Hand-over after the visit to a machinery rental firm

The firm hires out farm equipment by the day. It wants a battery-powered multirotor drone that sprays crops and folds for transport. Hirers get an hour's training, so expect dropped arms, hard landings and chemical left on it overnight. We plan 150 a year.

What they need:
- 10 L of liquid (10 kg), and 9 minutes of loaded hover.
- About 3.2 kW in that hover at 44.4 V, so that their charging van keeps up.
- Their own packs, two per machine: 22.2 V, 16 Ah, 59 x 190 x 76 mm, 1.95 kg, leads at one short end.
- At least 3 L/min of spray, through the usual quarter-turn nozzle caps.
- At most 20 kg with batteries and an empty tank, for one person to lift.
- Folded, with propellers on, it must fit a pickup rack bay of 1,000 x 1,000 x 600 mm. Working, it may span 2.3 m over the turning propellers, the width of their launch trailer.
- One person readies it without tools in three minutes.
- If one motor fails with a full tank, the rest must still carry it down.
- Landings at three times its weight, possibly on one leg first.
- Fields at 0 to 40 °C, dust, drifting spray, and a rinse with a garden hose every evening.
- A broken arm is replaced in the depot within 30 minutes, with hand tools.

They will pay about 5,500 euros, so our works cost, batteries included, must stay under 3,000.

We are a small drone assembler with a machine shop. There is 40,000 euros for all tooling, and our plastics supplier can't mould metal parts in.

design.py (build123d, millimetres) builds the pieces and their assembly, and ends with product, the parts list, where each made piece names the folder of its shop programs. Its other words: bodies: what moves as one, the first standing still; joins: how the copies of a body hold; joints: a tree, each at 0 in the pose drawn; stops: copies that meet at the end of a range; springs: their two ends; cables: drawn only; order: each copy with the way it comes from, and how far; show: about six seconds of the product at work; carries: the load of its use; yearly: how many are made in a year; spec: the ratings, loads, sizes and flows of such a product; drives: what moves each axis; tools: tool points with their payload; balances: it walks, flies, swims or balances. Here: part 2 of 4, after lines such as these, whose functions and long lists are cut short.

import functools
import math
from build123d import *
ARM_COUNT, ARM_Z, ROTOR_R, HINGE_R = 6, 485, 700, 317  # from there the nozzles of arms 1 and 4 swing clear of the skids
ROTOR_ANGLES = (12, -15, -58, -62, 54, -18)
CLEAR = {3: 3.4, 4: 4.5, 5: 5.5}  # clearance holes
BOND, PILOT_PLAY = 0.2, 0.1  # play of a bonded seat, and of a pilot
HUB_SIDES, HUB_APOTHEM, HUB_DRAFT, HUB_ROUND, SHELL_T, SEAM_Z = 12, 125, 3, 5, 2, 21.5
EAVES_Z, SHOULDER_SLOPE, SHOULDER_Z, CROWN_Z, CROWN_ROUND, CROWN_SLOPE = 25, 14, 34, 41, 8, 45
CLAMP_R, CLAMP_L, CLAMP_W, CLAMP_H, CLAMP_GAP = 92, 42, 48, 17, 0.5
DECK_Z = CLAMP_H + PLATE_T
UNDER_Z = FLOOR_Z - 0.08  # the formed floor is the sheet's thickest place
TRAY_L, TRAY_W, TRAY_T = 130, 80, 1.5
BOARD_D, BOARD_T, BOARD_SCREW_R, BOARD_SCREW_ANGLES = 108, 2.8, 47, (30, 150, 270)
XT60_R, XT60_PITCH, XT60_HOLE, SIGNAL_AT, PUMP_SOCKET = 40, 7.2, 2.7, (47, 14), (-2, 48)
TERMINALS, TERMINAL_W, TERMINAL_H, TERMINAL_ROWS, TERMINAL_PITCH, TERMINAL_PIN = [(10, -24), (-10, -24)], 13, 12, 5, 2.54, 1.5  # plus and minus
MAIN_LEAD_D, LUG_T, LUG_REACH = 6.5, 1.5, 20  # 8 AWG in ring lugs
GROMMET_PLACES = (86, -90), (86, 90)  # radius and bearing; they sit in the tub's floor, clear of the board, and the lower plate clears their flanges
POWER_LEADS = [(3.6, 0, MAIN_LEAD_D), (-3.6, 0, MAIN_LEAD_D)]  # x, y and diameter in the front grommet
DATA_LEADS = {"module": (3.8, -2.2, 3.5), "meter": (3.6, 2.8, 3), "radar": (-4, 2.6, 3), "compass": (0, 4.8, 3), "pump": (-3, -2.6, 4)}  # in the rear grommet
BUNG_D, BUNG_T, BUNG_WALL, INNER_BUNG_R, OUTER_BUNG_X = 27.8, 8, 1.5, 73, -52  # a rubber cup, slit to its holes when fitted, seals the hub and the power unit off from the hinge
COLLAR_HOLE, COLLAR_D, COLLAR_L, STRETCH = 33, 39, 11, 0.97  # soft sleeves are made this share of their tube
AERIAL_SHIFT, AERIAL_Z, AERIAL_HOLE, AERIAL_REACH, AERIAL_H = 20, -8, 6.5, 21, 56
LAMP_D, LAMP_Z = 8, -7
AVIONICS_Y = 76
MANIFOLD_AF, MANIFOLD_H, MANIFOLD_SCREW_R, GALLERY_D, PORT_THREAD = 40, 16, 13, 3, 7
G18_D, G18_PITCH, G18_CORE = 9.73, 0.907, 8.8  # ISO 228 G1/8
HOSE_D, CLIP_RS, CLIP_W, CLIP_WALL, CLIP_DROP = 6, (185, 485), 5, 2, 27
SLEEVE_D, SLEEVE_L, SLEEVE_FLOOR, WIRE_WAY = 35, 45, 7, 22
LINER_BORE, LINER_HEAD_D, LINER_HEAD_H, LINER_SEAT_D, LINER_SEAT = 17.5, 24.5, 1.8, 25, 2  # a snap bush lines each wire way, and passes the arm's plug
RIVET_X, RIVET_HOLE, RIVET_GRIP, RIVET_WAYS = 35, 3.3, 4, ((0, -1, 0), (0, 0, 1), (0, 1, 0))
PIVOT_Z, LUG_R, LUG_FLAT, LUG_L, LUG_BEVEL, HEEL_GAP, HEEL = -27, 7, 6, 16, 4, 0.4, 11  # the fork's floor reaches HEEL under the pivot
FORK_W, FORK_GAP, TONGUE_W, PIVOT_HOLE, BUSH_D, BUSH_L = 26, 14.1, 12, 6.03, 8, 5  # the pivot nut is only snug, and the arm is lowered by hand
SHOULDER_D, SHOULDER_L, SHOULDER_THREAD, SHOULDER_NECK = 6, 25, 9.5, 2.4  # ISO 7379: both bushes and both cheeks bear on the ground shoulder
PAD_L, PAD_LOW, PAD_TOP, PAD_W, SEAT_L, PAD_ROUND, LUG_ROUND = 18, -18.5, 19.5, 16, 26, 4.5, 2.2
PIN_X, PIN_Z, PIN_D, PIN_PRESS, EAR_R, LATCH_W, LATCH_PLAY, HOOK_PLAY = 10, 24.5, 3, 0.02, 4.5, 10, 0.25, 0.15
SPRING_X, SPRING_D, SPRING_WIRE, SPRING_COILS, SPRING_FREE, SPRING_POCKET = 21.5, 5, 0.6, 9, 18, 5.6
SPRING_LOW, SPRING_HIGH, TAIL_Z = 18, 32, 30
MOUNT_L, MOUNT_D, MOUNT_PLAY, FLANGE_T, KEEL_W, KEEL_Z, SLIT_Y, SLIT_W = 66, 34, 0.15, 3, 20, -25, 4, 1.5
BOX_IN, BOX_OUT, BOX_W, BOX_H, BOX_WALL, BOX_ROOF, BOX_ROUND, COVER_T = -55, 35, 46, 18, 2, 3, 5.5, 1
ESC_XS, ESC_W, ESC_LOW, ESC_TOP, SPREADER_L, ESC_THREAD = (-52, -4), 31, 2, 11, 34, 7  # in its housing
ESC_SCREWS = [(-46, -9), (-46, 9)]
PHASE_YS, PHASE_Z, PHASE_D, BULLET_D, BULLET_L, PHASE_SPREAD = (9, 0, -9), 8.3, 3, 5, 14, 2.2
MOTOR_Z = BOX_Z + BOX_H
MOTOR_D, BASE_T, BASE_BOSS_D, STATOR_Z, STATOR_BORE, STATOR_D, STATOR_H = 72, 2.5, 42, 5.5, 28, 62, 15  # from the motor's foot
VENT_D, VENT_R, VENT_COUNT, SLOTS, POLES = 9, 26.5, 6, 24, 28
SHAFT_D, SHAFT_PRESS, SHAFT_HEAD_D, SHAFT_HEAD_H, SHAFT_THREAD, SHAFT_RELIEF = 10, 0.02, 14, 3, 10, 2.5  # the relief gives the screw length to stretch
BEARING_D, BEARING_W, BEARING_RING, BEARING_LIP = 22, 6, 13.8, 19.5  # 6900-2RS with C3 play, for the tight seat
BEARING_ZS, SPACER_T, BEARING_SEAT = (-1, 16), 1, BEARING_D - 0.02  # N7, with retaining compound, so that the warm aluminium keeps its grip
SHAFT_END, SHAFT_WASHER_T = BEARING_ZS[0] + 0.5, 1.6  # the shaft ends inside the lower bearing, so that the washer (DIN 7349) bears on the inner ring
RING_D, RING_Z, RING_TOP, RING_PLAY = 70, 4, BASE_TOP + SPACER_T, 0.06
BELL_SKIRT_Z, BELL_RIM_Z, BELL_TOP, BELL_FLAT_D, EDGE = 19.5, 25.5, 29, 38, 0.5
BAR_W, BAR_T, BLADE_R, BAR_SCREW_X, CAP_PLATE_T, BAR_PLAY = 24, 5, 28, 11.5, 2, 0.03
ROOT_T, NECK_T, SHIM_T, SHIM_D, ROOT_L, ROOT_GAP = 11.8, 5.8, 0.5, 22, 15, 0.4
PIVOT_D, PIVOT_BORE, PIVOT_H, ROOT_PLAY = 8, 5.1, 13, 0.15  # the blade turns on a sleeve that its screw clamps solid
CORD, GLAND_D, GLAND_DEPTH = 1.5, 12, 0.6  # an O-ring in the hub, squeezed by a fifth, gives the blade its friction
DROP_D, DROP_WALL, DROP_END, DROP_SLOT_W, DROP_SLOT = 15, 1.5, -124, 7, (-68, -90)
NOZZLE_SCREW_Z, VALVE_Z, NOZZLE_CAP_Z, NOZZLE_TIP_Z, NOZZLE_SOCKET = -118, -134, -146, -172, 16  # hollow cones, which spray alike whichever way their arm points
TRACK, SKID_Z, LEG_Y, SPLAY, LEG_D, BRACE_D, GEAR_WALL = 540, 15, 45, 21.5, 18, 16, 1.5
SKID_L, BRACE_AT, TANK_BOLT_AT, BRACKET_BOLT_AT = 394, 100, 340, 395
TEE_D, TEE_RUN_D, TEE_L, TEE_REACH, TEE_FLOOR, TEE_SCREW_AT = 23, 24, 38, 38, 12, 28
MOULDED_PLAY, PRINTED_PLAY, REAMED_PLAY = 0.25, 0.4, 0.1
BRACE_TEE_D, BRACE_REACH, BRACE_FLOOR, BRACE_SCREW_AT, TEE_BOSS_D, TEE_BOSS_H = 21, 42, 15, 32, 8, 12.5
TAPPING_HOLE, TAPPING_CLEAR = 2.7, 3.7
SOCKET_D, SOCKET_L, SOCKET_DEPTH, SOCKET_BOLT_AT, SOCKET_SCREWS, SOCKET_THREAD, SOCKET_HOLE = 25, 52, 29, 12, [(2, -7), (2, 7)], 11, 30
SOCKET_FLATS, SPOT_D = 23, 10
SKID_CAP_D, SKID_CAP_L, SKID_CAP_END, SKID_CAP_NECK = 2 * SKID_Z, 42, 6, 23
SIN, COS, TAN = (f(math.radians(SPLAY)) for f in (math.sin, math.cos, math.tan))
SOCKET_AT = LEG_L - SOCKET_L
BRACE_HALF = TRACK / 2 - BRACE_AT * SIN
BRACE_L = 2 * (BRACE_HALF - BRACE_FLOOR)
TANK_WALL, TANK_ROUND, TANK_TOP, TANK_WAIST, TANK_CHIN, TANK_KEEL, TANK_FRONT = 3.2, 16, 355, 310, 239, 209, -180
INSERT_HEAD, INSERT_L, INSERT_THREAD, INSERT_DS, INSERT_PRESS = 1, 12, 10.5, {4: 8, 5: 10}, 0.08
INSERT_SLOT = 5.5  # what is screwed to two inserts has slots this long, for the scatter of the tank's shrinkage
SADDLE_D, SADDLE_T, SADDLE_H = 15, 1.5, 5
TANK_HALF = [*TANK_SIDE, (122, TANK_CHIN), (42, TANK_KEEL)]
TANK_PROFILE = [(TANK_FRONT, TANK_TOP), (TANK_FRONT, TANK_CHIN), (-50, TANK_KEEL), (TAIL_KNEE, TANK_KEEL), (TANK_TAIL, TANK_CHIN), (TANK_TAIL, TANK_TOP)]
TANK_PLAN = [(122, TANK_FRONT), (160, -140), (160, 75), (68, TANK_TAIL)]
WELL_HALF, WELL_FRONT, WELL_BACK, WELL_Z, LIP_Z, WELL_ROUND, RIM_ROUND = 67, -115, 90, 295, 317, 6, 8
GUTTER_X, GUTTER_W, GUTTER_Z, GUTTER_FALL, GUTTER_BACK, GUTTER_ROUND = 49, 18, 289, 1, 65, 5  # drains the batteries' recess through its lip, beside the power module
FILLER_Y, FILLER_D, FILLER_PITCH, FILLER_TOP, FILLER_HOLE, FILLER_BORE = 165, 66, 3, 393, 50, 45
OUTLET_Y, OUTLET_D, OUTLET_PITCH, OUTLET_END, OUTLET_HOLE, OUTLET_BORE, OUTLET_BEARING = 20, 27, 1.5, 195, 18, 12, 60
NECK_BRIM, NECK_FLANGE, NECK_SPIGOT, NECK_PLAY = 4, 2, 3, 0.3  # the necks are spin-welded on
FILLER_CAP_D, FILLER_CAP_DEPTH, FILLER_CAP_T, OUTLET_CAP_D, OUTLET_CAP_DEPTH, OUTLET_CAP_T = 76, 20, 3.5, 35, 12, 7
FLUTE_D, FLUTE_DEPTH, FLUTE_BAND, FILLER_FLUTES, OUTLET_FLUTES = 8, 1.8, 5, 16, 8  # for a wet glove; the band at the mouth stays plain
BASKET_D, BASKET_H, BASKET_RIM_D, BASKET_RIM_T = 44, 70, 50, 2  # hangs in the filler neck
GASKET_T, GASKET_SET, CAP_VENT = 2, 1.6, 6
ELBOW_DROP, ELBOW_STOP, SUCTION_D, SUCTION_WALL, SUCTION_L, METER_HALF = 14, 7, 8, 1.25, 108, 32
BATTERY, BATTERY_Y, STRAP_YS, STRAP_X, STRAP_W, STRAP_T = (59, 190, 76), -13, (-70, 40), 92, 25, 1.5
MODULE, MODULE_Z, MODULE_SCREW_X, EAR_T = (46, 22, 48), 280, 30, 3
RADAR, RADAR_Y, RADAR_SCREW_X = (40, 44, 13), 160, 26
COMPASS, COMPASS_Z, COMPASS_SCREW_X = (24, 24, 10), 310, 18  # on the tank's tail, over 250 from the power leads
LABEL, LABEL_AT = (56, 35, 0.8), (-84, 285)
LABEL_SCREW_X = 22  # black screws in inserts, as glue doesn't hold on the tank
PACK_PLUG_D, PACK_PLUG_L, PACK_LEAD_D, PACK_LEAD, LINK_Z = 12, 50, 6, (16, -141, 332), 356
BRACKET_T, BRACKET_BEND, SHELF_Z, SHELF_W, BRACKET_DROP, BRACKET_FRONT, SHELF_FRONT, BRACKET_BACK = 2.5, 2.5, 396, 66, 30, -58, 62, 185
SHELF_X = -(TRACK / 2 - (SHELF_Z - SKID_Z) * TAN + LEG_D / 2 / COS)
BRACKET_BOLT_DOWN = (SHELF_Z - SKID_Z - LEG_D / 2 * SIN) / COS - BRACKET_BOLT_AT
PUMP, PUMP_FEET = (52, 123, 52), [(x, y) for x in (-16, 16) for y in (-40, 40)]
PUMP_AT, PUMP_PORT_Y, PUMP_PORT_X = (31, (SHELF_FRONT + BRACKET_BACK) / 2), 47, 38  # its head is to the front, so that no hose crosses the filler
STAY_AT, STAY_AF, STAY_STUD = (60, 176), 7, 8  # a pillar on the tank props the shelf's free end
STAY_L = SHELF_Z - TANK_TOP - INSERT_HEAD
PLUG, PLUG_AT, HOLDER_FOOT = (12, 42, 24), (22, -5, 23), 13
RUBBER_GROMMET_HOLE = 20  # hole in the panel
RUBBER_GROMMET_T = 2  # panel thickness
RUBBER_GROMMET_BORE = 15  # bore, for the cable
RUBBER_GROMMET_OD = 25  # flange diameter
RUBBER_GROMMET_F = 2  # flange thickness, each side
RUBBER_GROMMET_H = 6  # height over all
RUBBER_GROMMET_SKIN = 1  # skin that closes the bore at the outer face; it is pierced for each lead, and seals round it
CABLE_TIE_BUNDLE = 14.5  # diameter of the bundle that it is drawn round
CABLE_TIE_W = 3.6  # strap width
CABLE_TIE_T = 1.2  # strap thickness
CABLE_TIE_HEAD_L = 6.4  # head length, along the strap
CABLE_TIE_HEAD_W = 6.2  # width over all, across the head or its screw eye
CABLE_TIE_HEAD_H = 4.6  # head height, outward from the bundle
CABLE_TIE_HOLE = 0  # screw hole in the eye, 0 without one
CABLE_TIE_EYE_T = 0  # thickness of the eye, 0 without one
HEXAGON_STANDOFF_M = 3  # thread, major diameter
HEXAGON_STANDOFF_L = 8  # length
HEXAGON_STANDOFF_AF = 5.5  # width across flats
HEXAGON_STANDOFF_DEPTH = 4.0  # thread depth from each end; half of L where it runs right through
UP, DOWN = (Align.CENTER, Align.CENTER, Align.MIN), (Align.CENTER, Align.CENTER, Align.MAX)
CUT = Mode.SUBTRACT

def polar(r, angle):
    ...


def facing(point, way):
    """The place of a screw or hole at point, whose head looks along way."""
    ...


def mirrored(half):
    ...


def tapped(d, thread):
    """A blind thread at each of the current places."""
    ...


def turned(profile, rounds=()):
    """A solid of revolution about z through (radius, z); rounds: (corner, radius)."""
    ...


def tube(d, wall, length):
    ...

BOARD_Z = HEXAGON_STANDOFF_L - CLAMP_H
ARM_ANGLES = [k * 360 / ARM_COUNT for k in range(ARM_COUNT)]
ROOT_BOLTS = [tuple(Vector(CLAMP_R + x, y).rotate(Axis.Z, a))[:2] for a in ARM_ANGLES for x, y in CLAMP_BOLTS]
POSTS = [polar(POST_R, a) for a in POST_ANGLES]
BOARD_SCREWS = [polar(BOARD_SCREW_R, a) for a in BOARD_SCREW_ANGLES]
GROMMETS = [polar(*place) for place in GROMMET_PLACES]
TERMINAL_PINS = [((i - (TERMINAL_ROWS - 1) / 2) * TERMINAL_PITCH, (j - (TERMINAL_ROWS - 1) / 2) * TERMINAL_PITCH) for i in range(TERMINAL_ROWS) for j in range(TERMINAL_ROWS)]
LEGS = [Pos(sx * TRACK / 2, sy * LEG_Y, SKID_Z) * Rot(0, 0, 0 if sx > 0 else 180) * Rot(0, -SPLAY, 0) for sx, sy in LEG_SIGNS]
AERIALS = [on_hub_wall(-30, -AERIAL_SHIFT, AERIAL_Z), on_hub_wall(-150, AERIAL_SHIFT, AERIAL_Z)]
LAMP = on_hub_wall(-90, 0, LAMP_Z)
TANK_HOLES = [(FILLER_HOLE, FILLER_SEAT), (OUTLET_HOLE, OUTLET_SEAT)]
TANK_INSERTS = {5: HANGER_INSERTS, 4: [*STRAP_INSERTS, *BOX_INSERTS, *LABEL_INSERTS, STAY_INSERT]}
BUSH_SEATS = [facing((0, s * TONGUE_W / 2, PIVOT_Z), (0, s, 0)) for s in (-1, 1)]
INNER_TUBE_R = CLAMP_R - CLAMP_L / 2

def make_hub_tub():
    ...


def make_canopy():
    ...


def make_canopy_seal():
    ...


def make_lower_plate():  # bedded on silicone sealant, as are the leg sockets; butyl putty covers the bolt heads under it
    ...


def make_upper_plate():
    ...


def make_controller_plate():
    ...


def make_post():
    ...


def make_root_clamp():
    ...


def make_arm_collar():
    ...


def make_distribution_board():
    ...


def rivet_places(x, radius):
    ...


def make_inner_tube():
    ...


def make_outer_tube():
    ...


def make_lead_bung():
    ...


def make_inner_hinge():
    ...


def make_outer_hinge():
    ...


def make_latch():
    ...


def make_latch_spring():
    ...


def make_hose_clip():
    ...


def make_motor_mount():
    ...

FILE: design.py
def make_skid():
    with BuildPart() as skid:
        with Locations((0, SKID_L / 2, 0)):
            add(tube(LEG_D, GEAR_WALL, SKID_L), rotation=(90, 0, 0))
        with Locations(*[facing((LEG_D / 2, s * LEG_Y, 0), (1, 0, 0)) for s in (-1, 1)]):
            Hole(TAPPING_HOLE / 2, LEG_D / 2)
    return skid.part


def make_brace():
    with BuildPart() as brace:
        with Locations((-BRACE_L / 2, 0, 0)):
            add(tube(BRACE_D, GEAR_WALL, BRACE_L), rotation=(0, 90, 0))
        with Locations(*[facing((s * (BRACE_HALF - BRACE_SCREW_AT), -s * BRACE_D / 2, 0), (0, -s, 0)) for s in (-1, 1)]):
            Hole(TAPPING_HOLE / 2, BRACE_D / 2)
    return brace.part


def tee_body(angle, d, reach, screw_at):
    """A tee's outside: the run along x, the branch at angle from it in the xy plane, two screw bosses toward +z."""
    branch = Rot(0, 0, angle) * Rot(0, 90, 0)
    with BuildPart() as tee:
        Cylinder(TEE_RUN_D / 2, TEE_L, rotation=(0, 90, 0))
        with Locations(branch):
            Cylinder(d / 2, reach, align=UP)
        with Locations((0, 0), polar(screw_at, angle)):
            Cone(TEE_BOSS_D / 2 + 1, TEE_BOSS_D / 2, TEE_BOSS_H, align=UP)
    return tee.part


def tee(play, angle, d, reach, floor, bore, screw_at):
    with BuildPart() as body:
        add(tee_body(angle, d, reach, screw_at))
        Cylinder((LEG_D + play) / 2, TEE_L, rotation=(0, 90, 0), mode=CUT)
        with Locations(Rot(0, 0, angle) * Pos(floor, 0, 0) * Rot(0, 90, 0)):
            Cylinder((bore + play) / 2, reach, align=UP, mode=CUT)
        with Locations((0, 0), polar(screw_at, angle)):
            Cylinder(TAPPING_CLEAR / 2, TEE_BOSS_H, align=UP, mode=CUT)
    return body.part


SKID_TEE = (90, TEE_D, TEE_REACH, TEE_FLOOR, LEG_D, TEE_SCREW_AT)
BRACE_TEE = (90 - SPLAY, BRACE_TEE_D, BRACE_REACH, BRACE_FLOOR, BRACE_D, BRACE_SCREW_AT)


def make_skid_tee():
    return tee(MOULDED_PLAY, *SKID_TEE)


def make_brace_tee():
    return tee(PRINTED_PLAY, *BRACE_TEE)


SOCKET_FACE = Pos(0, 0, SOCKET_L) * Rot(0, SPLAY, 0)


def make_leg_socket():
    with BuildPart() as socket:
        Cylinder(SOCKET_D / 2, 2 * SOCKET_L, align=UP)
        split(bisect_by=Plane(SOCKET_FACE), keep=Keep.BOTTOM)
        Cylinder((LEG_D + REAMED_PLAY) / 2, SOCKET_DEPTH, align=UP, mode=CUT)
        with Locations(*[facing((0, s * SOCKET_FLATS / 2, SOCKET_BOLT_AT), (0, s, 0)) for s in (-1, 1)]):
            Cylinder(SPOT_D / 2, SOCKET_D, align=UP, mode=CUT)
        with Locations(facing((0, 0, SOCKET_BOLT_AT), (0, 1, 0))):
            Hole(CLEAR[4] / 2)
        with Locations(*[SOCKET_FACE * Pos(x, y) for x, y in SOCKET_SCREWS]):
            tapped(5, SOCKET_THREAD)
    return socket.part


def make_skid_cap():
    r, bore, mouth = SKID_CAP_D / 2, LEG_D * STRETCH / 2, SKID_CAP_END - SKID_CAP_L
    return turned([(0, 0), (bore, 0), (bore, mouth), (SKID_CAP_NECK / 2, mouth), (r, mouth + 10), (r, SKID_CAP_END), (0, SKID_CAP_END)][::-1], [(1, 6), (2, 10)])


# ---------------------------------------------------------------- tank and what it carries

@functools.cache
def tank_body(inset):
    """The tank as one solid, inset from its outside."""
    with BuildPart() as body:
        for plane, outline, mode in ((Plane.XZ, mirrored(TANK_HALF), Mode.ADD), (Plane.YZ, TANK_PROFILE, Mode.INTERSECT), (Plane.XY, mirrored(TANK_PLAN), Mode.INTERSECT)):
            with BuildSketch(plane):
                Polygon(*outline, align=None)
                offset(amount=-TANK_ROUND, kind=Kind.INTERSECTION)
            extrude(amount=FILLER_TOP, both=True, mode=mode)
        offset(amount=TANK_ROUND - inset, kind=Kind.ARC)
        with BuildPart(mode=CUT) as well:  # the batteries' recess, open toward the front over a lip
            ahead, above = TANK_FRONT - 40, TANK_TOP + 45
            with BuildSketch(Plane.YZ) as side:
                Polygon((ahead, above), (ahead, LIP_Z), (WELL_FRONT - 2, LIP_Z), (WELL_FRONT, WELL_Z), (WELL_BACK, WELL_Z), (WELL_BACK + 4, above), align=None)
                if inset:
                    offset(amount=inset, kind=Kind.INTERSECTION)
                fillet(side.vertices().sort_by_distance((WELL_FRONT, LIP_Z, 0))[0], RIM_ROUND - inset)
            extrude(amount=WELL_HALF + inset, both=True)
            fillet([e for e in well.edges() if (c := e.center()).Y > TANK_FRONT - 20 and c.Z < above - 10 and (abs(c.X) > 1 or c.Z < WELL_Z + 1)], WELL_ROUND + inset)
        fillet([e for e in body.edges(Select.LAST) if e.center().Z > TANK_TOP - inset - 0.1 or e.center().Y < TANK_FRONT + TANK_ROUND], RIM_ROUND - inset)
        with BuildPart(mode=CUT) as gutter:
            with BuildSketch(Plane((GUTTER_X, GUTTER_BACK, GUTTER_Z)).rotated((GUTTER_FALL, 0, 0)).offset(-inset)):
                with Locations((0, inset)):
                    RectangleRounded(GUTTER_W + 2 * inset, GUTTER_BACK - ahead, GUTTER_W / 2 - 1 + inset, align=(Align.CENTER, Align.MAX))
            extrude(amount=TANK_TOP - GUTTER_Z)
            fillet(gutter.faces().sort_by(Axis.Z)[0].edges(), WELL_ROUND + inset)
        fillet(body.edges(Select.NEW), GUTTER_ROUND - inset)
    return body.part


def insert_pocket(d, wall=0):
    """An insert's pocket under z = 0; with wall, the boss that the melt forms over the mould's pin."""
    r, end = INSERT_DS[d] / 2 + wall, -INSERT_L - wall
    return turned([(0, -wall / 2), (0, end), (r, end), (r, -wall / 2)], [(2, wall + 1)])


def make_tank():
    with BuildPart() as tank:
        add(tank_body(0))
        add(tank_body(TANK_WALL), mode=CUT)
        for d, places in TANK_INSERTS.items():
            boss, pocket = insert_pocket(d, TANK_WALL), insert_pocket(d)
            with Locations(*places):
                add(boss)
                add(pocket, mode=CUT)
        for d, place in TANK_HOLES:
            with Locations(place):
                Hole(d / 2, TANK_WALL + 1)
    return tank.part


FILLER_NECK = (FILLER_D, FILLER_PITCH, FILLER_TOP - TANK_TOP, FILLER_HOLE, FILLER_BORE, 5)
OUTLET_NECK = (OUTLET_D, OUTLET_PITCH, TANK_KEEL - OUTLET_END, OUTLET_HOLE, OUTLET_BORE, 3)


def neck(d, pitch, height, hole, bore, relief):
    """A threaded neck whose flange lies on z = 0; the thread runs out in a relief above the flange."""
    r, root, spigot = d / 2, d / 2 - 0.7 * pitch, (hole - NECK_PLAY) / 2
    return turned([(bore / 2, -NECK_SPIGOT), (spigot, -NECK_SPIGOT), (spigot, 0), (r + NECK_BRIM, 0), (r + NECK_BRIM, NECK_FLANGE), (root, NECK_FLANGE), (root, NECK_FLANGE + relief),
                   (r, NECK_FLANGE + relief), (r, height - pitch / 2), (r - pitch / 2, height), (bore / 2, height)])


def make_filler_neck():
    with BuildPart() as filler:
        add(neck(*FILLER_NECK))
        with Locations((0, 0, FILLER_TOP - TANK_TOP)):  # ledge for the basket
            Cylinder((BASKET_RIM_D + NECK_PLAY) / 2, BASKET_RIM_T, align=DOWN, mode=CUT)
    return filler.part


def make_outlet_neck():
    return neck(*OUTLET_NECK)


def cap_profile(d, thread, pitch, depth, roof, hole):
    """A screw cap with its mouth toward -z and its ceiling on z = 0; the thread runs out in a relief."""
    r, t, relief = d / 2, thread / 2, 5 if pitch > 2 else 3
    return [(hole / 2, 0), (t + 0.3, 0), (t + 0.3, -relief), (t, -relief), (t, -depth), (r - 0.5, -depth), (r, 0.5 - depth), (r, roof - 1.5), (r - 1.5, roof), (hole / 2, roof)]


def flutes(d, count):
    return [polar((d + FLUTE_D) / 2 - FLUTE_DEPTH, k * 360 / count) for k in range(count)]


def fluted_cap(d, thread, pitch, depth, roof, hole, count):
    with BuildPart() as cap:
        add(turned(cap_profile(d, thread, pitch, depth, roof, hole)))
        with Locations(*[(x, y, FLUTE_BAND - depth) for x, y in flutes(d, count)]):
            Cylinder(FLUTE_D / 2, depth + roof, align=UP, mode=CUT)
    return cap.part


def make_filler_cap():
    return fluted_cap(FILLER_CAP_D, FILLER_D, FILLER_PITCH, FILLER_CAP_DEPTH, FILLER_CAP_T, CAP_VENT, FILLER_FLUTES)


def make_outlet_cap():
    return fluted_cap(OUTLET_CAP_D, OUTLET_D, OUTLET_PITCH, OUTLET_CAP_DEPTH, OUTLET_CAP_T, G18_D, OUTLET_FLUTES)  # G1/8 for the elbow


def make_tank_saddle():
    with BuildPart() as saddle:
        Cylinder(SADDLE_D / 2, SADDLE_H, align=UP)
        with Locations((0, 0, SADDLE_T + LEG_D / 2)):
            Cylinder(LEG_D / 2, 2 * SADDLE_D, rotation=(0, 90, 0), mode=CUT)
        Hole(CLEAR[5] / 2)
    return saddle.part


def make_filler_gasket():
    return tube(FILLER_D, (FILLER_D - FILLER_BORE) / 2, GASKET_T)


def make_suction_hose():
    return tube(SUCTION_D, SUCTION_WALL, SUCTION_L)


def make_rating_plate():
    with BuildPart() as plate:
        with BuildSketch():
            RectangleRounded(LABEL[0], LABEL[1], 2)
            with Locations((-LABEL_SCREW_X, 0), (LABEL_SCREW_X, 0)):
                SlotOverall(INSERT_SLOT, CLEAR[4], mode=CUT)
        extrude(amount=LABEL[2])
    return plate.part


BRACKET_TURN = 90 - SPLAY
BRACKET_SETBACK = BRACKET_BEND * math.tan(math.radians(BRACKET_TURN / 2))
BRACKET_WALL = Plane((0, 0, 0), x_dir=(SIN, 0, COS), z_dir=(-COS, 0, SIN))  # the face that lies on the legs
BRACKET_RELIEF = 3


def make_pump_bracket():
    with BuildPart() as bracket:
        with BuildSketch() as shelf:
            with Locations((BRACKET_SETBACK, SHELF_FRONT)):
                Rectangle(SHELF_W - BRACKET_SETBACK, BRACKET_BACK - SHELF_FRONT, align=Align.MIN)
            fillet(shelf.vertices().group_by(Axis.X)[-1], 5)
            with Locations(*[(PUMP_AT[0] + x, PUMP_AT[1] + y) for x, y in PUMP_FEET], STAY_AT):
                Circle(CLEAR[4] / 2, mode=CUT)
        extrude(amount=BRACKET_T)
        bend_face = bracket.faces().sort_by(Axis.X)[0]
        revolve(bend_face, Axis((BRACKET_SETBACK, 0, -BRACKET_BEND), (0, -1, 0)), BRACKET_TURN)
        with BuildSketch(BRACKET_WALL) as wall:
            Polygon((-BRACKET_DROP, BRACKET_FRONT), (-BRACKET_RELIEF, BRACKET_FRONT), (-BRACKET_RELIEF, SHELF_FRONT), (-BRACKET_SETBACK, SHELF_FRONT),
                    (-BRACKET_SETBACK, BRACKET_BACK), (-BRACKET_DROP, BRACKET_BACK), align=None)
            fillet([*wall.vertices().group_by(Axis.Y)[0], wall.vertices().sort_by_distance((-BRACKET_DROP, BRACKET_BACK, 0))[0]], 5)
            with Locations((-BRACKET_BOLT_DOWN, -LEG_Y), (-BRACKET_BOLT_DOWN, LEG_Y)):
                Circle(CLEAR[4] / 2, mode=CUT)
        extrude(amount=BRACKET_T)
    return bracket.part


def make_plug_holder():
    with BuildPart() as holder:
        with BuildSketch(Plane.XZ):
            with Locations((PLUG_AT[0], PLUG_AT[2])):
                RectangleRounded(2 * (PLUG_AT[0] - HOLDER_FOOT), PLUG[2] + 8, 3)
                Rectangle(PLUG[0] + 0.4, PLUG[2] + 0.4, mode=CUT)
            with Locations((HOLDER_FOOT, -9)):
                Rectangle(8, 30, align=(Align.MAX, Align.MIN))
        extrude(amount=11, both=True)
        Cylinder(LEG_D / 2, 80, mode=CUT)
        with Locations(facing((0, 0, 0), (1, 0, 0))):
            Hole(CLEAR[4] / 2)
    return holder.part


# ---------------------------------------------------------------- bought: fasteners

def hex_socket(af, top, depth):
    with BuildPart() as key:
        with BuildSketch(Plane.XY.offset(top)):
            RegularPolygon(af / 2, 6, major_radius=False)
        extrude(amount=-depth)
    return key.part


def screw(d, length, head, af, depth):
    tip = 0.12 * d
    with BuildPart() as body:
        add(turned([(0, -length), (d / 2 - tip, -length), (d / 2, tip - length), (d / 2, 0), *head, (0, head[-1][1])]))
        add(hex_socket(af, head[-1][1], depth), mode=CUT)
    return body.part


@functools.cache
def make_button_screw(d, length):  # ISO 7380
    r, h = 0.95 * d, 0.55 * d
    return screw(d, length, [(r, 0), (r, 0.15 * h), (0.9 * r, 0.42 * h), (0.7 * r, 0.75 * h), (0.42 * r, h)], {3: 2, 4: 2.5, 5: 3}[d], 0.6 * h)


@functools.cache
def make_cap_screw(d, length):  # ISO 4762
    r = {3: 5.5, 4: 7, 5: 8.5}[d] / 2
    return screw(d, length, [(r, 0), (r, 0.9 * d), (r - 0.08 * d, d)], d - 1 if d > 3 else 2.5, 0.55 * d)


def make_pivot_bolt():  # ISO 7379
    r, end = SHOULDER_D / 2 - 0.01, -SHOULDER_L - SHOULDER_THREAD
    with BuildPart() as bolt:
        add(turned([(0, end), (1.9, end), (2.5, end + 0.6), (2.5, -SHOULDER_L), (r - 0.3, -SHOULDER_L), (r, 0.3 - SHOULDER_L), (r, 0), (5, 0), (5, 4.1), (4.6, 4.5), (0, 4.5)]))
        add(hex_socket(3, 4.5, 2.4), mode=CUT)
    return bolt.part


def make_tapping_screw():
    with BuildPart() as body:
        add(turned([(0, -9.5), (0.35, -9.5), (1.75, -6.7), (1.75, 0), (3.3, 0), (3.3, 1.7), (2.25, 2.9), (0, 2.9)]))
        with Locations((0, 0, 2.9)):
            Box(3.6, 0.8, 3, mode=CUT)
            Box(0.8, 3.6, 3, mode=CUT)
    return body.part


@functools.cache
def make_lock_nut(d):  # ISO 10511
    af, h, total = {4: (7, 3.2, 5), 5: (8, 4.7, 6.2)}[d]
    with BuildPart() as nut:
        add(hex_socket(af, h, h))
        with Locations((0, 0, h)):
            Cone(0.47 * af, 0.4 * af, total - h, align=UP)
        Hole(d / 2)
    return nut.part


def make_hexagon_standoff_standoff():
    up = (Align.CENTER, Align.CENTER, Align.MIN)
    with BuildPart() as standoff:
        Cylinder(0.59 * HEXAGON_STANDOFF_AF, HEXAGON_STANDOFF_L, align=up)
        chamfer(standoff.edges().filter_by(GeomType.CIRCLE), 0.08 * HEXAGON_STANDOFF_AF)  # turned ends, which cut the hexagon's corners
        with BuildSketch():
            RegularPolygon(HEXAGON_STANDOFF_AF / 2, 6, major_radius=False, rotation=30)
        extrude(amount=HEXAGON_STANDOFF_L, mode=Mode.INTERSECT)
        with Locations((0, 0, 0), (0, 0, HEXAGON_STANDOFF_L - HEXAGON_STANDOFF_DEPTH)):
            Cylinder(HEXAGON_STANDOFF_M / 2, HEXAGON_STANDOFF_DEPTH, align=up, mode=Mode.SUBTRACT)  # threads, at their major diameter
    return standoff.part


def make_canopy_standoff():
    h = CROWN_Z - SHELL_T - DECK_Z - TRAY_T
    with BuildPart() as standoff:
        add(hex_socket(5.5, h, h))
        Cylinder(1.5, 10, align=DOWN)
        with Locations((0, 0, h)):
            Hole(1.5, 9)
    return standoff.part


def make_pump_stay():
    with BuildPart() as stay:
        add(hex_socket(STAY_AF, STAY_L, STAY_L))
        Cylinder(2, STAY_STUD, align=DOWN)
        with Locations((0, 0, STAY_L)):
            Hole(2, INSERT_THREAD)
    return stay.part


def make_rivet(grip):
    back = -grip - 0.03
    return turned([(0, back - 3), (1.7, back - 3), (2.3, back - 1), (1.6, back), (1.6, 0), (3.25, 0), (3.25, 0.45), (2.2, 1.05), (1, 1.3), (1, 0.4), (0, 0.4)])


@functools.cache
def make_tank_insert(d):  # its knurl and barbs, 0.4 proud, are left off
    r = (INSERT_DS[d] + INSERT_PRESS) / 2
    return turned([(0, -INSERT_L), (r, -INSERT_L), (r, INSERT_HEAD), (d / 2, INSERT_HEAD), (d / 2, -INSERT_THREAD), (0, -INSERT_THREAD)], [(1, 1)])


def make_pivot_bush():
    bore = SHOULDER_D / 2 + 0.02
    return turned([(bore, -BUSH_L), (BUSH_D / 2 - 0.3, -BUSH_L), (BUSH_D / 2, 0.5 - BUSH_L), (BUSH_D / 2, 0), (6, 0), (6, 1), (bore, 1)])


def make_lead_liner():
    bore, r, head, back = LINER_BORE / 2, WIRE_WAY / 2 - 0.05, LINER_HEAD_D / 2, LINER_SEAT - SLEEVE_FLOOR - 0.1
    return turned([(bore, back - 3), (r - 0.8, back - 3), (r + 0.45, back), (r, back), (r, 0), (head, 0), (head, LINER_HEAD_H), (bore, LINER_HEAD_H)], [(0, 1), (7, 2.5)])


def make_latch_pin():
    r = PIN_D / 2
    return turned([(0, 0), (r - 0.3, 0), (r, 0.3), (r, PAD_W - 0.3), (r - 0.3, PAD_W), (0, PAD_W)])


def make_blade_shim(bore):
    return tube(SHIM_D, (SHIM_D - bore - 0.1) / 2, SHIM_T)


def make_blade_ring():
    with BuildPart() as ring:
        Torus((PIVOT_D + CORD) / 2, CORD / 2)
    return ring.part


def make_shaft_spacer():
    return tube(16, 2.95, SPACER_T)


def make_shaft_washer():
    return tube(12, 3.85, SHAFT_WASHER_T)


def make_rubber_grommet_grommet(leads):
    with BuildPart() as grommet:
        with Locations((0, 0, RUBBER_GROMMET_F / 2), (0, 0, -RUBBER_GROMMET_T - RUBBER_GROMMET_F / 2)):
            Cylinder(RUBBER_GROMMET_OD / 2, RUBBER_GROMMET_F)
        fillet(grommet.edges(), 0.4 * RUBBER_GROMMET_F)
        with Locations((0, 0, -RUBBER_GROMMET_T / 2)):
            Cylinder(RUBBER_GROMMET_HOLE / 2, RUBBER_GROMMET_T)  # the groove that the panel sits in
        with Locations((0, 0, RUBBER_GROMMET_F - RUBBER_GROMMET_SKIN)):
            Cylinder(RUBBER_GROMMET_BORE / 2, RUBBER_GROMMET_H - RUBBER_GROMMET_SKIN, align=(Align.CENTER, Align.CENTER, Align.MAX), mode=Mode.SUBTRACT)
        rims = grommet.edges().filter_by(GeomType.CIRCLE).filter_by(lambda e: abs(e.radius - RUBBER_GROMMET_BORE / 2) < 0.01).sort_by(Axis.Z)
        fillet(rims[:1], 0.2 * RUBBER_GROMMET_F)
        for x, y, d in leads:
            with Locations((x, y)):
                Hole(d / 2)
    return grommet.part


def make_cable_tie_tie():
    r = CABLE_TIE_BUNDLE / 2
    with BuildPart() as tie:
        with Locations((-r - CABLE_TIE_T / 2, 0, -r - CABLE_TIE_HEAD_H / 2)):
            Box(CABLE_TIE_HEAD_L, CABLE_TIE_HEAD_W, CABLE_TIE_HEAD_H)
            fillet(tie.edges().filter_by(Axis.Z), CABLE_TIE_HEAD_L / 5)
            fillet(tie.faces().sort_by(Axis.Z)[0].edges(), CABLE_TIE_T / 3)
            Box(CABLE_TIE_T * 2, CABLE_TIE_W + 0.6, CABLE_TIE_HEAD_H, mode=Mode.SUBTRACT)  # the slot for the tail
            Box(CABLE_TIE_T, CABLE_TIE_W, CABLE_TIE_HEAD_H)  # the tail, cut flush
        with BuildSketch(Plane.XZ):  # the strap leaves the head sideways and comes back down into it
            Circle(r + CABLE_TIE_T)
            with Locations((-(r + CABLE_TIE_T) / 2, -(r + CABLE_TIE_T) / 2)):
                Rectangle(r + CABLE_TIE_T, r + CABLE_TIE_T)
            Circle(r, mode=Mode.SUBTRACT)
            with Locations((-r / 2, -r / 2)):
                Rectangle(r, r, mode=Mode.SUBTRACT)
        extrude(amount=CABLE_TIE_W / 2, both=True)
        if CABLE_TIE_HOLE:  # the screw eye below the head, its back flush with the head's side, so that the tail runs along the wall
            with BuildSketch(Plane((-r - CABLE_TIE_T / 2 - CABLE_TIE_HEAD_L / 2, 0, -r - CABLE_TIE_HEAD_H - CABLE_TIE_HOLE), (0, 1, 0), (1, 0, 0))):
                Circle(CABLE_TIE_HOLE)
                with Locations((0, CABLE_TIE_HOLE / 2 + 0.5)):
                    Rectangle(1.4 * CABLE_TIE_HOLE, CABLE_TIE_HOLE + 1)
                Circle(CABLE_TIE_HOLE / 2, mode=Mode.SUBTRACT)
            extrude(amount=CABLE_TIE_EYE_T)
    return tie.part


# ---------------------------------------------------------------- bought: motor parts and electrics

def make_bearing_inner():
    return tube(BEARING_RING, (BEARING_RING - SHAFT_D) / 2, BEARING_W)


def make_bearing_outer():
    r, shield, ring = BEARING_D / 2, BEARING_RING / 2 + 0.05, BEARING_D / 2 - 1.7
    return turned([(shield, 0.3), (ring, 0.3), (ring, 0), (r - 0.3, 0), (r, 0.3), (r, BEARING_W - 0.3), (r - 0.3, BEARING_W), (ring, BEARING_W), (ring, BEARING_W - 0.3), (shield, BEARING_W - 0.3)])


def make_stator():
    with BuildPart() as stator:
        with BuildSketch():
            Circle(STATOR_D / 2)
            Circle(STATOR_BORE / 2, mode=CUT)
            with PolarLocations(STATOR_D / 2, SLOTS, start_angle=180 / SLOTS):
                Rectangle(18, 1.2, mode=CUT)
        extrude(amount=STATOR_H)
        Cone(STATOR_BORE / 2 + EDGE, STATOR_BORE / 2, EDGE, align=UP, mode=CUT)
        with Locations((0, 0, STATOR_H / 2)):
            with PolarLocations(25.75, SLOTS):
                Box(6.5, 4.4, STATOR_H + 4)  # a coil on each tooth
    return stator.part


def make_magnet_ring():
    back = RING_D / 2 - 1.6
    with BuildPart() as ring:
        add(tube(RING_D, RING_D / 2 - back, RING_TOP - RING_Z))
        chamfer(ring.edges().group_by(Axis.Z)[-1].sort_by(SortBy.RADIUS)[-1], EDGE)
        with BuildSketch(Plane.XY.offset(STATOR_Z - RING_Z)):
            with PolarLocations(STATOR_D / 2 + 0.4, POLES):
                Rectangle(2.2, 5.6, align=(Align.MIN, Align.CENTER))
        extrude(amount=STATOR_H)
    return ring.part

def make_speed_controller():
    back, front = ESC_XS
    with BuildPart() as unit:
        with BuildSketch(Plane.XY.offset(ESC_LOW)):
            with Locations(((back + front) / 2, 0)):
                RectangleRounded(front - back, ESC_W, 3)
        extrude(amount=ESC_TOP - ESC_LOW)
        with Locations((back + SPREADER_L / 2, 0, ESC_TOP)):  # the transistors' heat spreader, screwed to the roof on thermal paste
            Box(SPREADER_L - 2, ESC_W - 2, BOX_H - BOX_ROOF - ESC_TOP, align=UP)
        with Locations(*[(x, y, BOX_H - BOX_ROOF) for x, y in ESC_SCREWS]):
            Hole(1.5, ESC_THREAD)
        with Locations(*[facing((front, y, PHASE_Z), (1, 0, 0)) for y in PHASE_YS]):  # sleeved bullet sockets, drawn with the motor's plugs in them
            Cylinder(BULLET_D / 2, BULLET_L, align=UP)
    return unit.part


PHASES = [polar(PHASE_SPREAD, a) for a in (60, 180, 300)]


def make_phase_seal():
    with BuildPart() as seal:
        Cylinder(VENT_D / 2, BOX_ROOF, align=DOWN)
        with Locations(*PHASES):
            Hole(PHASE_D / 2)
    return seal.part


def cased(length, width, height, radius=3):
    with BuildPart() as case:
        with BuildSketch():
            RectangleRounded(length, width, radius)
        extrude(amount=height)
        chamfer(case.edges().group_by(Axis.Z)[-1], 1)
    return case.part


FLIGHT_CONTROLLER, SATELLITE_UNIT, RECEIVER = (54, 40, 15), (30, 30, 10), (28, 34, 9)


def make_flight_controller():
    with BuildPart() as unit:
        add(cased(*FLIGHT_CONTROLLER))
        with Locations(*[(0, s * FLIGHT_CONTROLLER[1] / 2, 7) for s in (-1, 1)]):  # rows of sockets
            Box(42, 4, 8, mode=CUT)
    return unit.part


def make_satellite_unit():
    return cased(*SATELLITE_UNIT, 8)


def make_receiver():
    return cased(*RECEIVER)


XT60 = (24, 15.6, 8.2)


def make_arm_plug():
    with BuildPart() as plug:
        Box(*XT60, align=(Align.MIN, Align.CENTER, Align.MIN))
        chamfer(plug.edges().filter_by(Axis.X).group_by(Axis.Y)[0], 2.5)  # keyed
    return plug.part


def make_power_terminal():
    with BuildPart() as terminal:
        add(cased(TERMINAL_W, TERMINAL_W, TERMINAL_H, 1.5))
        with Locations(*TERMINAL_PINS):
            Cylinder((TERMINAL_PIN + PIN_PRESS) / 2, BOARD_T + 1.5, align=DOWN)  # square pins, 0.1 over the hole across their corners
        with Locations((0, 0, TERMINAL_H)):
            Hole(2.5, 9)
    return terminal.part


def make_cable_lug():
    r = MAIN_LEAD_D / 2 + 0.75
    with BuildPart() as lug:
        with BuildSketch():
            Circle(5.5)
            Rectangle(2 * r - 1, LUG_REACH - 8, align=(Align.CENTER, Align.MAX))
            Circle(CLEAR[5] / 2, mode=CUT)
        extrude(amount=LUG_T)
        with Locations(facing((0, -LUG_REACH, r), (0, -1, 0))):
            Cylinder(r, LUG_REACH - 9, align=DOWN)
    return lug.part


def make_main_plug():
    with BuildPart() as plug:
        Box(*PLUG)
        chamfer(plug.edges().filter_by(Axis.Y).group_by(Axis.Z)[-1], 3)  # keyed
    return plug.part


def make_pack_plug():
    r, half, bore = PACK_PLUG_D / 2, PACK_PLUG_L / 2, PACK_LEAD_D / 2 + 0.1
    return turned([(bore, -half), (r - 1.5, -half), (r, 6 - half), (r, -0.5), (r - 0.5, 0), (r, 0.5), (r, half - 6), (r - 1.5, half), (bore, half)])


def make_aerial_socket():
    with BuildPart() as socket:
        add(hex_socket(8, -SHELL_T, 2))
        with Locations((0, 0, -SHELL_T)):
            Cylinder(6.35 / 2, SHELL_T + 7, align=UP)  # SMA, 1/4-36
    return socket.part


def make_aerial():
    with BuildPart() as aerial:
        add(turned([(6.35 / 2, 0), (4.3, 0), (4.3, 10), (3, 11), (3, AERIAL_REACH + 3.5), (0, AERIAL_REACH + 3.5), (0, 8), (6.35 / 2, 8)]))
        with Locations(facing((0, 0, AERIAL_REACH), (-1, 0, 0))):
            Cone(2.8, 2, AERIAL_H, align=UP)
    return aerial.part


def make_status_lamp():
    r = (LAMP_D - 0.1) / 2
    return turned([(0, -7), (r - 0.3, -7), (r + 0.35, -SHELL_T - 0.3), (r, -SHELL_T - 0.3), (r, 0), (5.5, 0), (5.5, 1), (4, 1.2), (3.6, 3.5), (0, 3.5)], [(8, 2)])


def make_battery():
    with BuildPart() as pack:
        Box(*BATTERY, align=UP)
        fillet(pack.edges(), 4)
    return pack.part


def make_battery_strap():
    half, rise = BATTERY[0] + 0.5, WELL_Z + BATTERY[2] - TANK_TOP - INSERT_HEAD
    under = [(-STRAP_X - 10, 0), (-STRAP_X + 12, 0), (-half + 1, rise), (half - 1, rise), (STRAP_X - 12, 0), (STRAP_X + 10, 0)]
    with BuildPart() as strap:
        with BuildSketch(Plane.XZ):
            Polygon(*under, *[(x, z + STRAP_T) for x, z in reversed(under)], align=None)
        extrude(amount=STRAP_W / 2, both=True)
        with Locations((25, 0, rise + STRAP_T)):  # buckle
            Box(20, STRAP_W + 4, 3, align=UP)
        with Locations((-STRAP_X, 0), (STRAP_X, 0)):
            Hole(CLEAR[4] / 2)
    return strap.part


def eared_box(length, width, height, screw_x):
    with BuildPart() as box:
        add(cased(length, width, height, 5))
        with BuildSketch():
            SlotCenterToCenter(2 * screw_x, 11)
            with Locations((-screw_x, 0), (screw_x, 0)):
                SlotOverall(INSERT_SLOT, CLEAR[4], mode=CUT)
        extrude(amount=EAR_T)
    return box.part


def make_power_module():
    with BuildPart() as module:
        add(eared_box(MODULE[0], MODULE[2], MODULE[1], MODULE_SCREW_X))
        with Locations(facing((0, -MODULE[2] / 2, MODULE[1] / 2), (0, -1, 0))):  # bend guard of the data lead
            Cone(6, 3, 10, align=UP)
    return module.part


def make_compass():
    return eared_box(*COMPASS, COMPASS_SCREW_X)


def make_radar():
    return eared_box(*RADAR, RADAR_SCREW_X)


# ---------------------------------------------------------------- bought: liquid parts

def make_nozzle_body():
    mouth, bore = NOZZLE_SCREW_Z + 6 - DROP_END, (DROP_D + BOND) / 2
    with BuildPart() as body:
        add(turned([(1.3, NOZZLE_CAP_Z - DROP_END - 8), (7, NOZZLE_CAP_Z - DROP_END - 8), (7, -4), (9.5, -2), (9.5, mouth), (bore, mouth), (bore, 0),
                    (5.2, 0), (5.2, NOZZLE_SOCKET), (HOSE_D / 2, NOZZLE_SOCKET), (HOSE_D / 2, 1), (1.3, 1)]))  # push-in socket
        with Locations(facing((0, 0, VALVE_Z - DROP_END), (1, 0, 0))):  # anti-drip diaphragm valve
            add(turned([(0, 3), (6.5, 3), (6.5, 9), (11.5, 10), (11.5, 22), (6, 27), (4.5, 33), (0, 33)]))
        with Locations(facing((0, 12, NOZZLE_SCREW_Z - DROP_END), (0, 1, 0))):
            Cylinder(3.5, 12 - bore - 0.2, align=DOWN)
            Hole(1.5, 5.5)
    return body.part


def make_nozzle_cap():
    tip = NOZZLE_TIP_Z - NOZZLE_CAP_Z
    with BuildPart() as cap:
        with BuildSketch(Plane.XY.offset(-3)):  # wings, for a quarter turn
            SlotOverall(30, 6, rotation=90)
        extrude(amount=-13)
        Cylinder(7.5, 20, align=DOWN, mode=CUT)
        add(turned([(0.6, tip), (2.5, tip), (5, tip + 6), (9.5, tip + 10), (10, -2), (8.5, 0), (7, 0), (7, -8), (1.3, -8), (1.3, tip + 3)]))
    return cap.part


def make_hose_union():
    return turned([(HOSE_D / 2 + 0.1, -15), (4.8, -15), (4.8, -13), (5.8, -12), (5.8, -3), (4.6, -1.5), (4.6, 1.5), (5.8, 3), (5.8, 12), (4.8, 13), (4.8, 15), (HOSE_D / 2 + 0.1, 15)])


FITTING_L, FITTING_THREAD, FITTING_STOP = 18, 4.5, 4


def make_hose_fitting():  # seals on an O-ring under its hexagon, at 0.5 N m
    with BuildPart() as fitting:
        add(hex_socket(10, 4, 4))
        add(turned([(0, -FITTING_THREAD), (2, -FITTING_THREAD), (2.5, 0.5 - FITTING_THREAD), (2.5, 0), (4.9, 0), (4.9, FITTING_L - 3), (4, FITTING_L - 3), (4, FITTING_L - 1.2),
                    (5, FITTING_L - 1.2), (5, FITTING_L), (0, FITTING_L)]))
        with Locations((0, 0, FITTING_L)):
            CounterBoreHole(1.25, HOSE_D / 2, FITTING_L - FITTING_STOP)
    return fitting.part


def make_elbow_stud():
    with BuildPart() as stud:
        add(hex_socket(12, 4.5, 4.5))
        Cylinder(G18_D / 2, 5.5, align=DOWN)
        with Locations((0, 0, 4.5)):
            Cylinder(4, 6, align=UP)
        Hole(2.75)
    return stud.part


ELBOW_REACH, COLLET_D = 23, SUCTION_D - 0.3  # a push-in fitting's collet bites into the tube


def make_elbow_body():
    with BuildPart() as body:
        with Locations((0, 0, 7)):
            add(turned([(0, 0), (5.5, 0), (5.5, ELBOW_DROP - 1), (0, ELBOW_DROP - 1)], [(2, 3)]))
        with Locations(facing((0, 0, ELBOW_DROP), (1, 0, 0))):
            add(turned([(0, 0), (5, 0), (5, 5), (6.8, 8), (6.8, ELBOW_REACH - 3), (6, ELBOW_REACH - 3), (6, ELBOW_REACH), (0, ELBOW_REACH)]))
        with Locations(facing((ELBOW_REACH, 0, ELBOW_DROP), (1, 0, 0))):
            CounterBoreHole(2.6, COLLET_D / 2, ELBOW_REACH - ELBOW_STOP, ELBOW_REACH)
        Cylinder(2.75, ELBOW_DROP + 2.8, align=UP, mode=CUT)
        Cylinder(4, 10.5, align=UP, mode=CUT)
    return body.part


def make_strainer():  # a rubber washer round a dome of mesh
    with BuildPart() as strainer:
        add(turned([(4.5, 0), (OUTLET_D / 2, 0), (OUTLET_D / 2, GASKET_T), (5.5, GASKET_T), (4, 14), (0, 14), (0, 13.2), (3.3, 13.2)]))
        with Locations(*[facing((0, 0, z), way) for z, way in ((7.5, (1, 0, 0)), (10.5, (0, 1, 0)))]):
            Cylinder(2, 12, mode=CUT)
    return strainer.part


def make_filler_basket():  # its mesh is drawn as a plain wall
    r, rim = BASKET_D / 2, BASKET_RIM_D / 2
    return turned([(0, -BASKET_H), (r - 4, -BASKET_H), (r, -BASKET_RIM_T), (rim, -BASKET_RIM_T), (rim, 0), (r - 0.8, 0), (r - 4.8, 0.8 - BASKET_H), (0, 0.8 - BASKET_H)])


def make_breather_valve():
    r, under = CAP_VENT / 2, -FILLER_CAP_T
    return turned([(0, under - 6), (0.8, under - 6), (r + 0.6, under - 0.6), (r + 0.6, under), (r, under), (r, 0), (6, 0), (6, 0.5), (r, 1.5), (1.6, 1.5), (1.6, under - 1), (0, under - 5)])


METER_STOP = METER_HALF - 15


def make_flow_meter():
    with BuildPart() as meter:
        with Locations((0, 0, -7)):
            add(turned([(0, 0), (14, 0), (14, 16), (9, 22), (4, 23), (4, 28), (0, 28)], [(1, 2)]))
        Cylinder(6.6, 2 * METER_HALF, rotation=(0, 90, 0))
        with Locations(*[facing((s * METER_HALF, 0, 0), (s, 0, 0)) for s in (-1, 1)]):
            CounterBoreHole(2.6, COLLET_D / 2, METER_HALF - METER_STOP, METER_HALF)
    return meter.part


PUMP_AXIS = PUMP[2] / 2


def pump_rotor_body(gap):
    with BuildPart() as rotor:
        for r, y, length, z in ((4, -15.5, 91, 0), (11, -28, 36, 0), (8, 22, 8, 1.5)):  # shaft, magnets, eccentric
            with Locations((0, y, 0 if gap else z)):
                Cylinder(r + gap + (z if gap else 0), length + (2 * gap if r > 4 else 20 * gap), rotation=(90, 0, 0))
    return rotor.part


def make_pump_body():
    w, length, h = PUMP
    with BuildPart() as pump:
        Box(w - 8, length - 24, 6, align=UP)
        with Locations(facing((0, -length / 2, PUMP_AXIS), (0, 1, 0))):
            add(turned([(0, 0), (21, 0), (21, 70), (0, 70)], [(1, 3)]))
        with BuildSketch(Plane((0, 8, PUMP_AXIS), x_dir=(1, 0, 0), z_dir=(0, 1, 0))):
            RectangleRounded(w, h, 12)
        extrude(amount=length / 2 - 8)
        chamfer(pump.edges().group_by(Axis.Y)[-1], 3)
        with Locations((0, PUMP_PORT_Y, PUMP_AXIS)):
            Cylinder(6.6, 2 * PUMP_PORT_X, rotation=(0, 90, 0))
            Cylinder(SUCTION_D / 2, 2 * PUMP_PORT_X, rotation=(0, 90, 0), mode=CUT)
        with Locations((0, 0, PUMP_AXIS)):
            add(pump_rotor_body(0.05), mode=CUT)
        with Locations(*PUMP_FEET):
            Cylinder(2, 9, align=UP, mode=CUT)
    return pump.part


def make_pump_rotor():
    return pump_rotor_body(0)


# ---------------------------------------------------------------- places

HUB = Pos(0, 0, ARM_Z)
ARMS = [HUB * Rot(0, 0, a) for a in ARM_ANGLES]
HINGES = [arm * Pos(HINGE_R, 0, 0) for arm in ARMS]
TIPS = [arm * Pos(ROTOR_R, 0, 0) for arm in ARMS]
MOTORS = [tip * Pos(0, 0, MOTOR_Z) for tip in TIPS]
ROTORS = [motor * Rot(0, 0, stands - a) for motor, stands, a in zip(MOTORS, ROTOR_ANGLES, ARM_ANGLES)]
PROPS = [rotor * Pos(0, 0, BELL_TOP) for rotor in ROTORS]
ROOTS = [[prop * Rot(0, 0, a) * Pos(BLADE_R, 0, BAR_T + SHIM_T + ROOT_T / 2) for a in (0, 180)] for prop in PROPS]
BLADE_SEATS = [root * Pos(0, 0, -ROOT_T / 2 - SHIM_T) for pair in ROOTS for root in pair]
OUTWARD, FLIP = Rot(0, 90, 0), Rot(180, 0, 0)
LIGHTS = [tip * Pos(MOUNT_L / 2, 0, 0) * OUTWARD for tip in TIPS]
HOSE_SLANT, UNION_AT = 40, (-36, 0, -43.4)
SKIDS = [leg * Pos(0, LEG_Y, 0) for leg in LEGS[::2]]
SKID_TEES = [leg * Plane((0, 0, 0), x_dir=(0, 1, 0), z_dir=(1, 0, 0)).location for leg in LEGS]
BRACE_TEES = [leg * Plane((0, 0, BRACE_AT), x_dir=(0, 0, 1), z_dir=(0, -1, 0)).location for leg in LEGS]
TEE_SCREWS = [t * Pos(*at, TEE_BOSS_H) for tees, (angle, *_, far) in ((SKID_TEES, SKID_TEE), (BRACE_TEES, BRACE_TEE)) for t in tees for at in ((0, 0), polar(far, angle))]
SKID_ENDS = [skid * facing((0, s * SKID_L / 2, 0), (0, s, 0)) for skid in SKIDS for s in (-1, 1)]
MANIFOLD = HUB * Pos(0, 0, UNDER_Z) * Rot(0, 0, 90)
FITTINGS = [arm * facing((MANIFOLD_AF / 2, 0, UNDER_Z - MANIFOLD_H / 2), (1, 0, 0)) for arm in ARMS]
TERMINAL_SEATS = [HUB * Pos(x, y, BOARD_Z + BOARD_T) for x, y in TERMINALS]
OUTLET = Pos(0, OUTLET_Y, OUTLET_END - GASKET_SET) * Rot(0, 0, OUTLET_BEARING) * FLIP
ELBOWS = [OUTLET * Pos(0, 0, OUTLET_CAP_T), MANIFOLD * Pos(0, 0, -MANIFOLD_H) * FLIP]
METER = ELBOWS[0] * Pos(ELBOW_STOP + SUCTION_L + METER_STOP, 0, ELBOW_DROP) * FLIP
FILLER = Pos(0, FILLER_Y, FILLER_TOP + GASKET_SET)
PACK_PLUGS = [*[facing((s * PACK_LEAD[0], *PACK_LEAD[1:]), (0, -1, 0)) for s in (1, -1)], facing((0, PACK_LEAD[1], LINK_Z), (1, 0, 0))]
BRACKET = Pos(SHELF_X, 0, SHELF_Z)
PUMP_SEAT = BRACKET * Pos(*PUMP_AT, BRACKET_T) * Rot(0, 0, 180)
HOLDER = LEGS[0] * Pos(0, 0, BRACKET_BOLT_AT)
SOCKET_BOLTS = [leg * facing((0, -SOCKET_FLATS / 2, SOCKET_AT + SOCKET_BOLT_AT), (0, -1, 0)) for leg in LEGS]
BRACKET_BOLTS = [leg * facing((LEG_D / 2 + BRACKET_T, 0, BRACKET_BOLT_AT), (1, 0, 0)) for leg in LEGS[2:]]
HOLDER_BOLT = HOLDER * facing((HOLDER_FOOT, 0, 0), (1, 0, 0))
LEG_NUTS = [*[b * Pos(0, 0, -SOCKET_FLATS) * FLIP for b in SOCKET_BOLTS], *[b * Pos(0, 0, -LEG_D - BRACKET_T) * FLIP for b in BRACKET_BOLTS],
            HOLDER_BOLT * Pos(0, 0, -HOLDER_FOOT - LEG_D / 2) * FLIP]


def copies(piece, places):
    return [place * piece for place in places]


def each(frames, *places):
    return [frame * place for frame in frames for place in places]


def on_hub(points, z, turn=Rot()):
    return [HUB * Pos(x, y, z) * turn for x, y in points]


if __name__ == "__main__":
    assembly = Compound(children=[
        # hub
        HUB * Pos(0, 0, -DECK_Z) * make_lower_plate(),  # Lower plate-1
        HUB * Pos(0, 0, CLAMP_H) * make_upper_plate(),  # Upper plate-1
        HUB * make_hub_tub(),  # Hub tub-1
        HUB * make_canopy(),  # Canopy-1
        HUB * Pos(0, 0, DECK_Z) * make_canopy_seal(),  # Canopy seal-1
        *copies(make_post(), on_hub(POSTS, 0)),  # Post
        *copies(make_button_screw(3, 12), on_hub(POSTS, UNDER_Z, FLIP)),  # Post screw
        *copies(make_canopy_standoff(), on_hub(POSTS, DECK_Z + TRAY_T)),  # Canopy standoff
        *copies(make_button_screw(3, 8), on_hub(POSTS, CROWN_Z)),  # Canopy screw
        *copies(make_root_clamp(), each(ARMS, Pos(CLAMP_R, 0, 0) * FLIP, Pos(CLAMP_R, 0, 0))),  # Root clamp
        *copies(make_cap_screw(4, 45), on_hub(ROOT_BOLTS, -DECK_Z, FLIP)),  # Root bolt
        *copies(make_lock_nut(4), on_hub(ROOT_BOLTS, DECK_Z)),  # Root nut
        HUB * Pos(*GROMMETS[0], -DECK_Z) * make_rubber_grommet_grommet(POWER_LEADS),  # Power grommet-1
        HUB * Pos(*GROMMETS[1], -DECK_Z) * make_rubber_grommet_grommet(DATA_LEADS.values()),  # Data grommet-1
        *copies(make_cable_tie_tie(), [HUB * Rot(0, 0, a) * Pos(r, 0, CABLE_TIE_HEAD_W / 2 - CLAMP_H) * Rot(90, 0, 0) for r, a in GROMMET_PLACES]),  # Cable tie
        HUB * Pos(0, 0, BOARD_Z) * make_distribution_board(),  # Distribution board-1
        *copies(make_hexagon_standoff_standoff(), on_hub(BOARD_SCREWS, -CLAMP_H)),  # Board standoff
        *copies(make_button_screw(3, 8), on_hub(BOARD_SCREWS, UNDER_Z, FLIP)),  # Standoff screw
        *copies(make_button_screw(3, 6), on_hub(BOARD_SCREWS, BOARD_Z + BOARD_T)),  # Board screw
        *copies(make_arm_plug(), each(ARMS, Pos(XT60_R - 3, 0, BOARD_Z + BOARD_T))),  # Arm plug
        *copies(make_power_terminal(), TERMINAL_SEATS),  # Power terminal
        *copies(make_cable_lug(), each(TERMINAL_SEATS, Pos(0, 0, TERMINAL_H))),  # Cable lug
        *copies(make_button_screw(5, 8), each(TERMINAL_SEATS, Pos(0, 0, TERMINAL_H + LUG_T))),  # Terminal screw
        HUB * Pos(0, 0, DECK_Z) * make_controller_plate(),  # Controller plate-1
        HUB * Pos(0, 0, DECK_Z + TRAY_T) * make_flight_controller(),  # Flight controller-1
        HUB * Pos(0, AVIONICS_Y, DECK_Z) * make_satellite_unit(),  # Satellite unit-1
        HUB * Pos(0, -AVIONICS_Y, DECK_Z) * make_receiver(),  # Receiver-1
        *copies(make_aerial_socket(), each([HUB], *AERIALS)),  # Aerial socket
        *copies(make_aerial(), each([HUB], *AERIALS)),  # Aerial
        HUB * LAMP * make_status_lamp(),  # Status lamp-1
        # arms and fold hinges
        *copies(make_inner_tube(), each(ARMS, Pos(INNER_TUBE_R, 0, 0))),  # Inner tube
        *copies(make_arm_collar(), each(ARMS, Pos(HUB_APOTHEM + 0.3, 0, 0) * OUTWARD)),  # Arm collar
        *copies(make_hose_clip(), each(ARMS, *[Plane.YZ.offset(r).location for r in CLIP_RS])),  # Hose clip
        *copies(make_inner_hinge(), HINGES),  # Inner hinge
        *copies(make_outer_hinge(), HINGES),  # Outer hinge
        *copies(make_rivet(RIVET_GRIP), each(HINGES, *rivet_places(-RIVET_X, SLEEVE_D / 2), *rivet_places(RIVET_X, SLEEVE_D / 2))),  # Hinge rivet
        *copies(make_pivot_bush(), each(HINGES, *BUSH_SEATS)),  # Pivot bush
        *copies(make_pivot_bolt(), each(HINGES, facing((0, -FORK_W / 2, PIVOT_Z), (0, -1, 0)))),  # Pivot bolt
        *copies(make_lock_nut(5), each(HINGES, facing((0, FORK_W / 2, PIVOT_Z), (0, 1, 0)))),  # Pivot nut
        *copies(make_latch(), HINGES),  # Latch
        *copies(make_latch_pin(), each(HINGES, facing((PIN_X, -PAD_W / 2, PIN_Z), (0, 1, 0)))),  # Latch pin
        *copies(make_latch_spring(), each(HINGES, Pos(SPRING_X, 0, SPRING_LOW))),  # Latch spring
        *copies(make_outer_tube(), each(HINGES, Pos(SLEEVE_FLOOR, 0, 0))),  # Outer tube
        *copies(make_lead_liner(), each(HINGES, *[facing((s * LINER_SEAT, 0, 0), (-s, 0, 0)) for s in (-1, 1)])),  # Lead liner
        *copies(make_lead_bung(), each(ARMS, *[Plane.YZ.offset(r).location for r in (INNER_BUNG_R, ROTOR_R + OUTER_BUNG_X)])),  # Lead bung
        # power units
        *copies(make_motor_mount(), TIPS),  # Motor mount
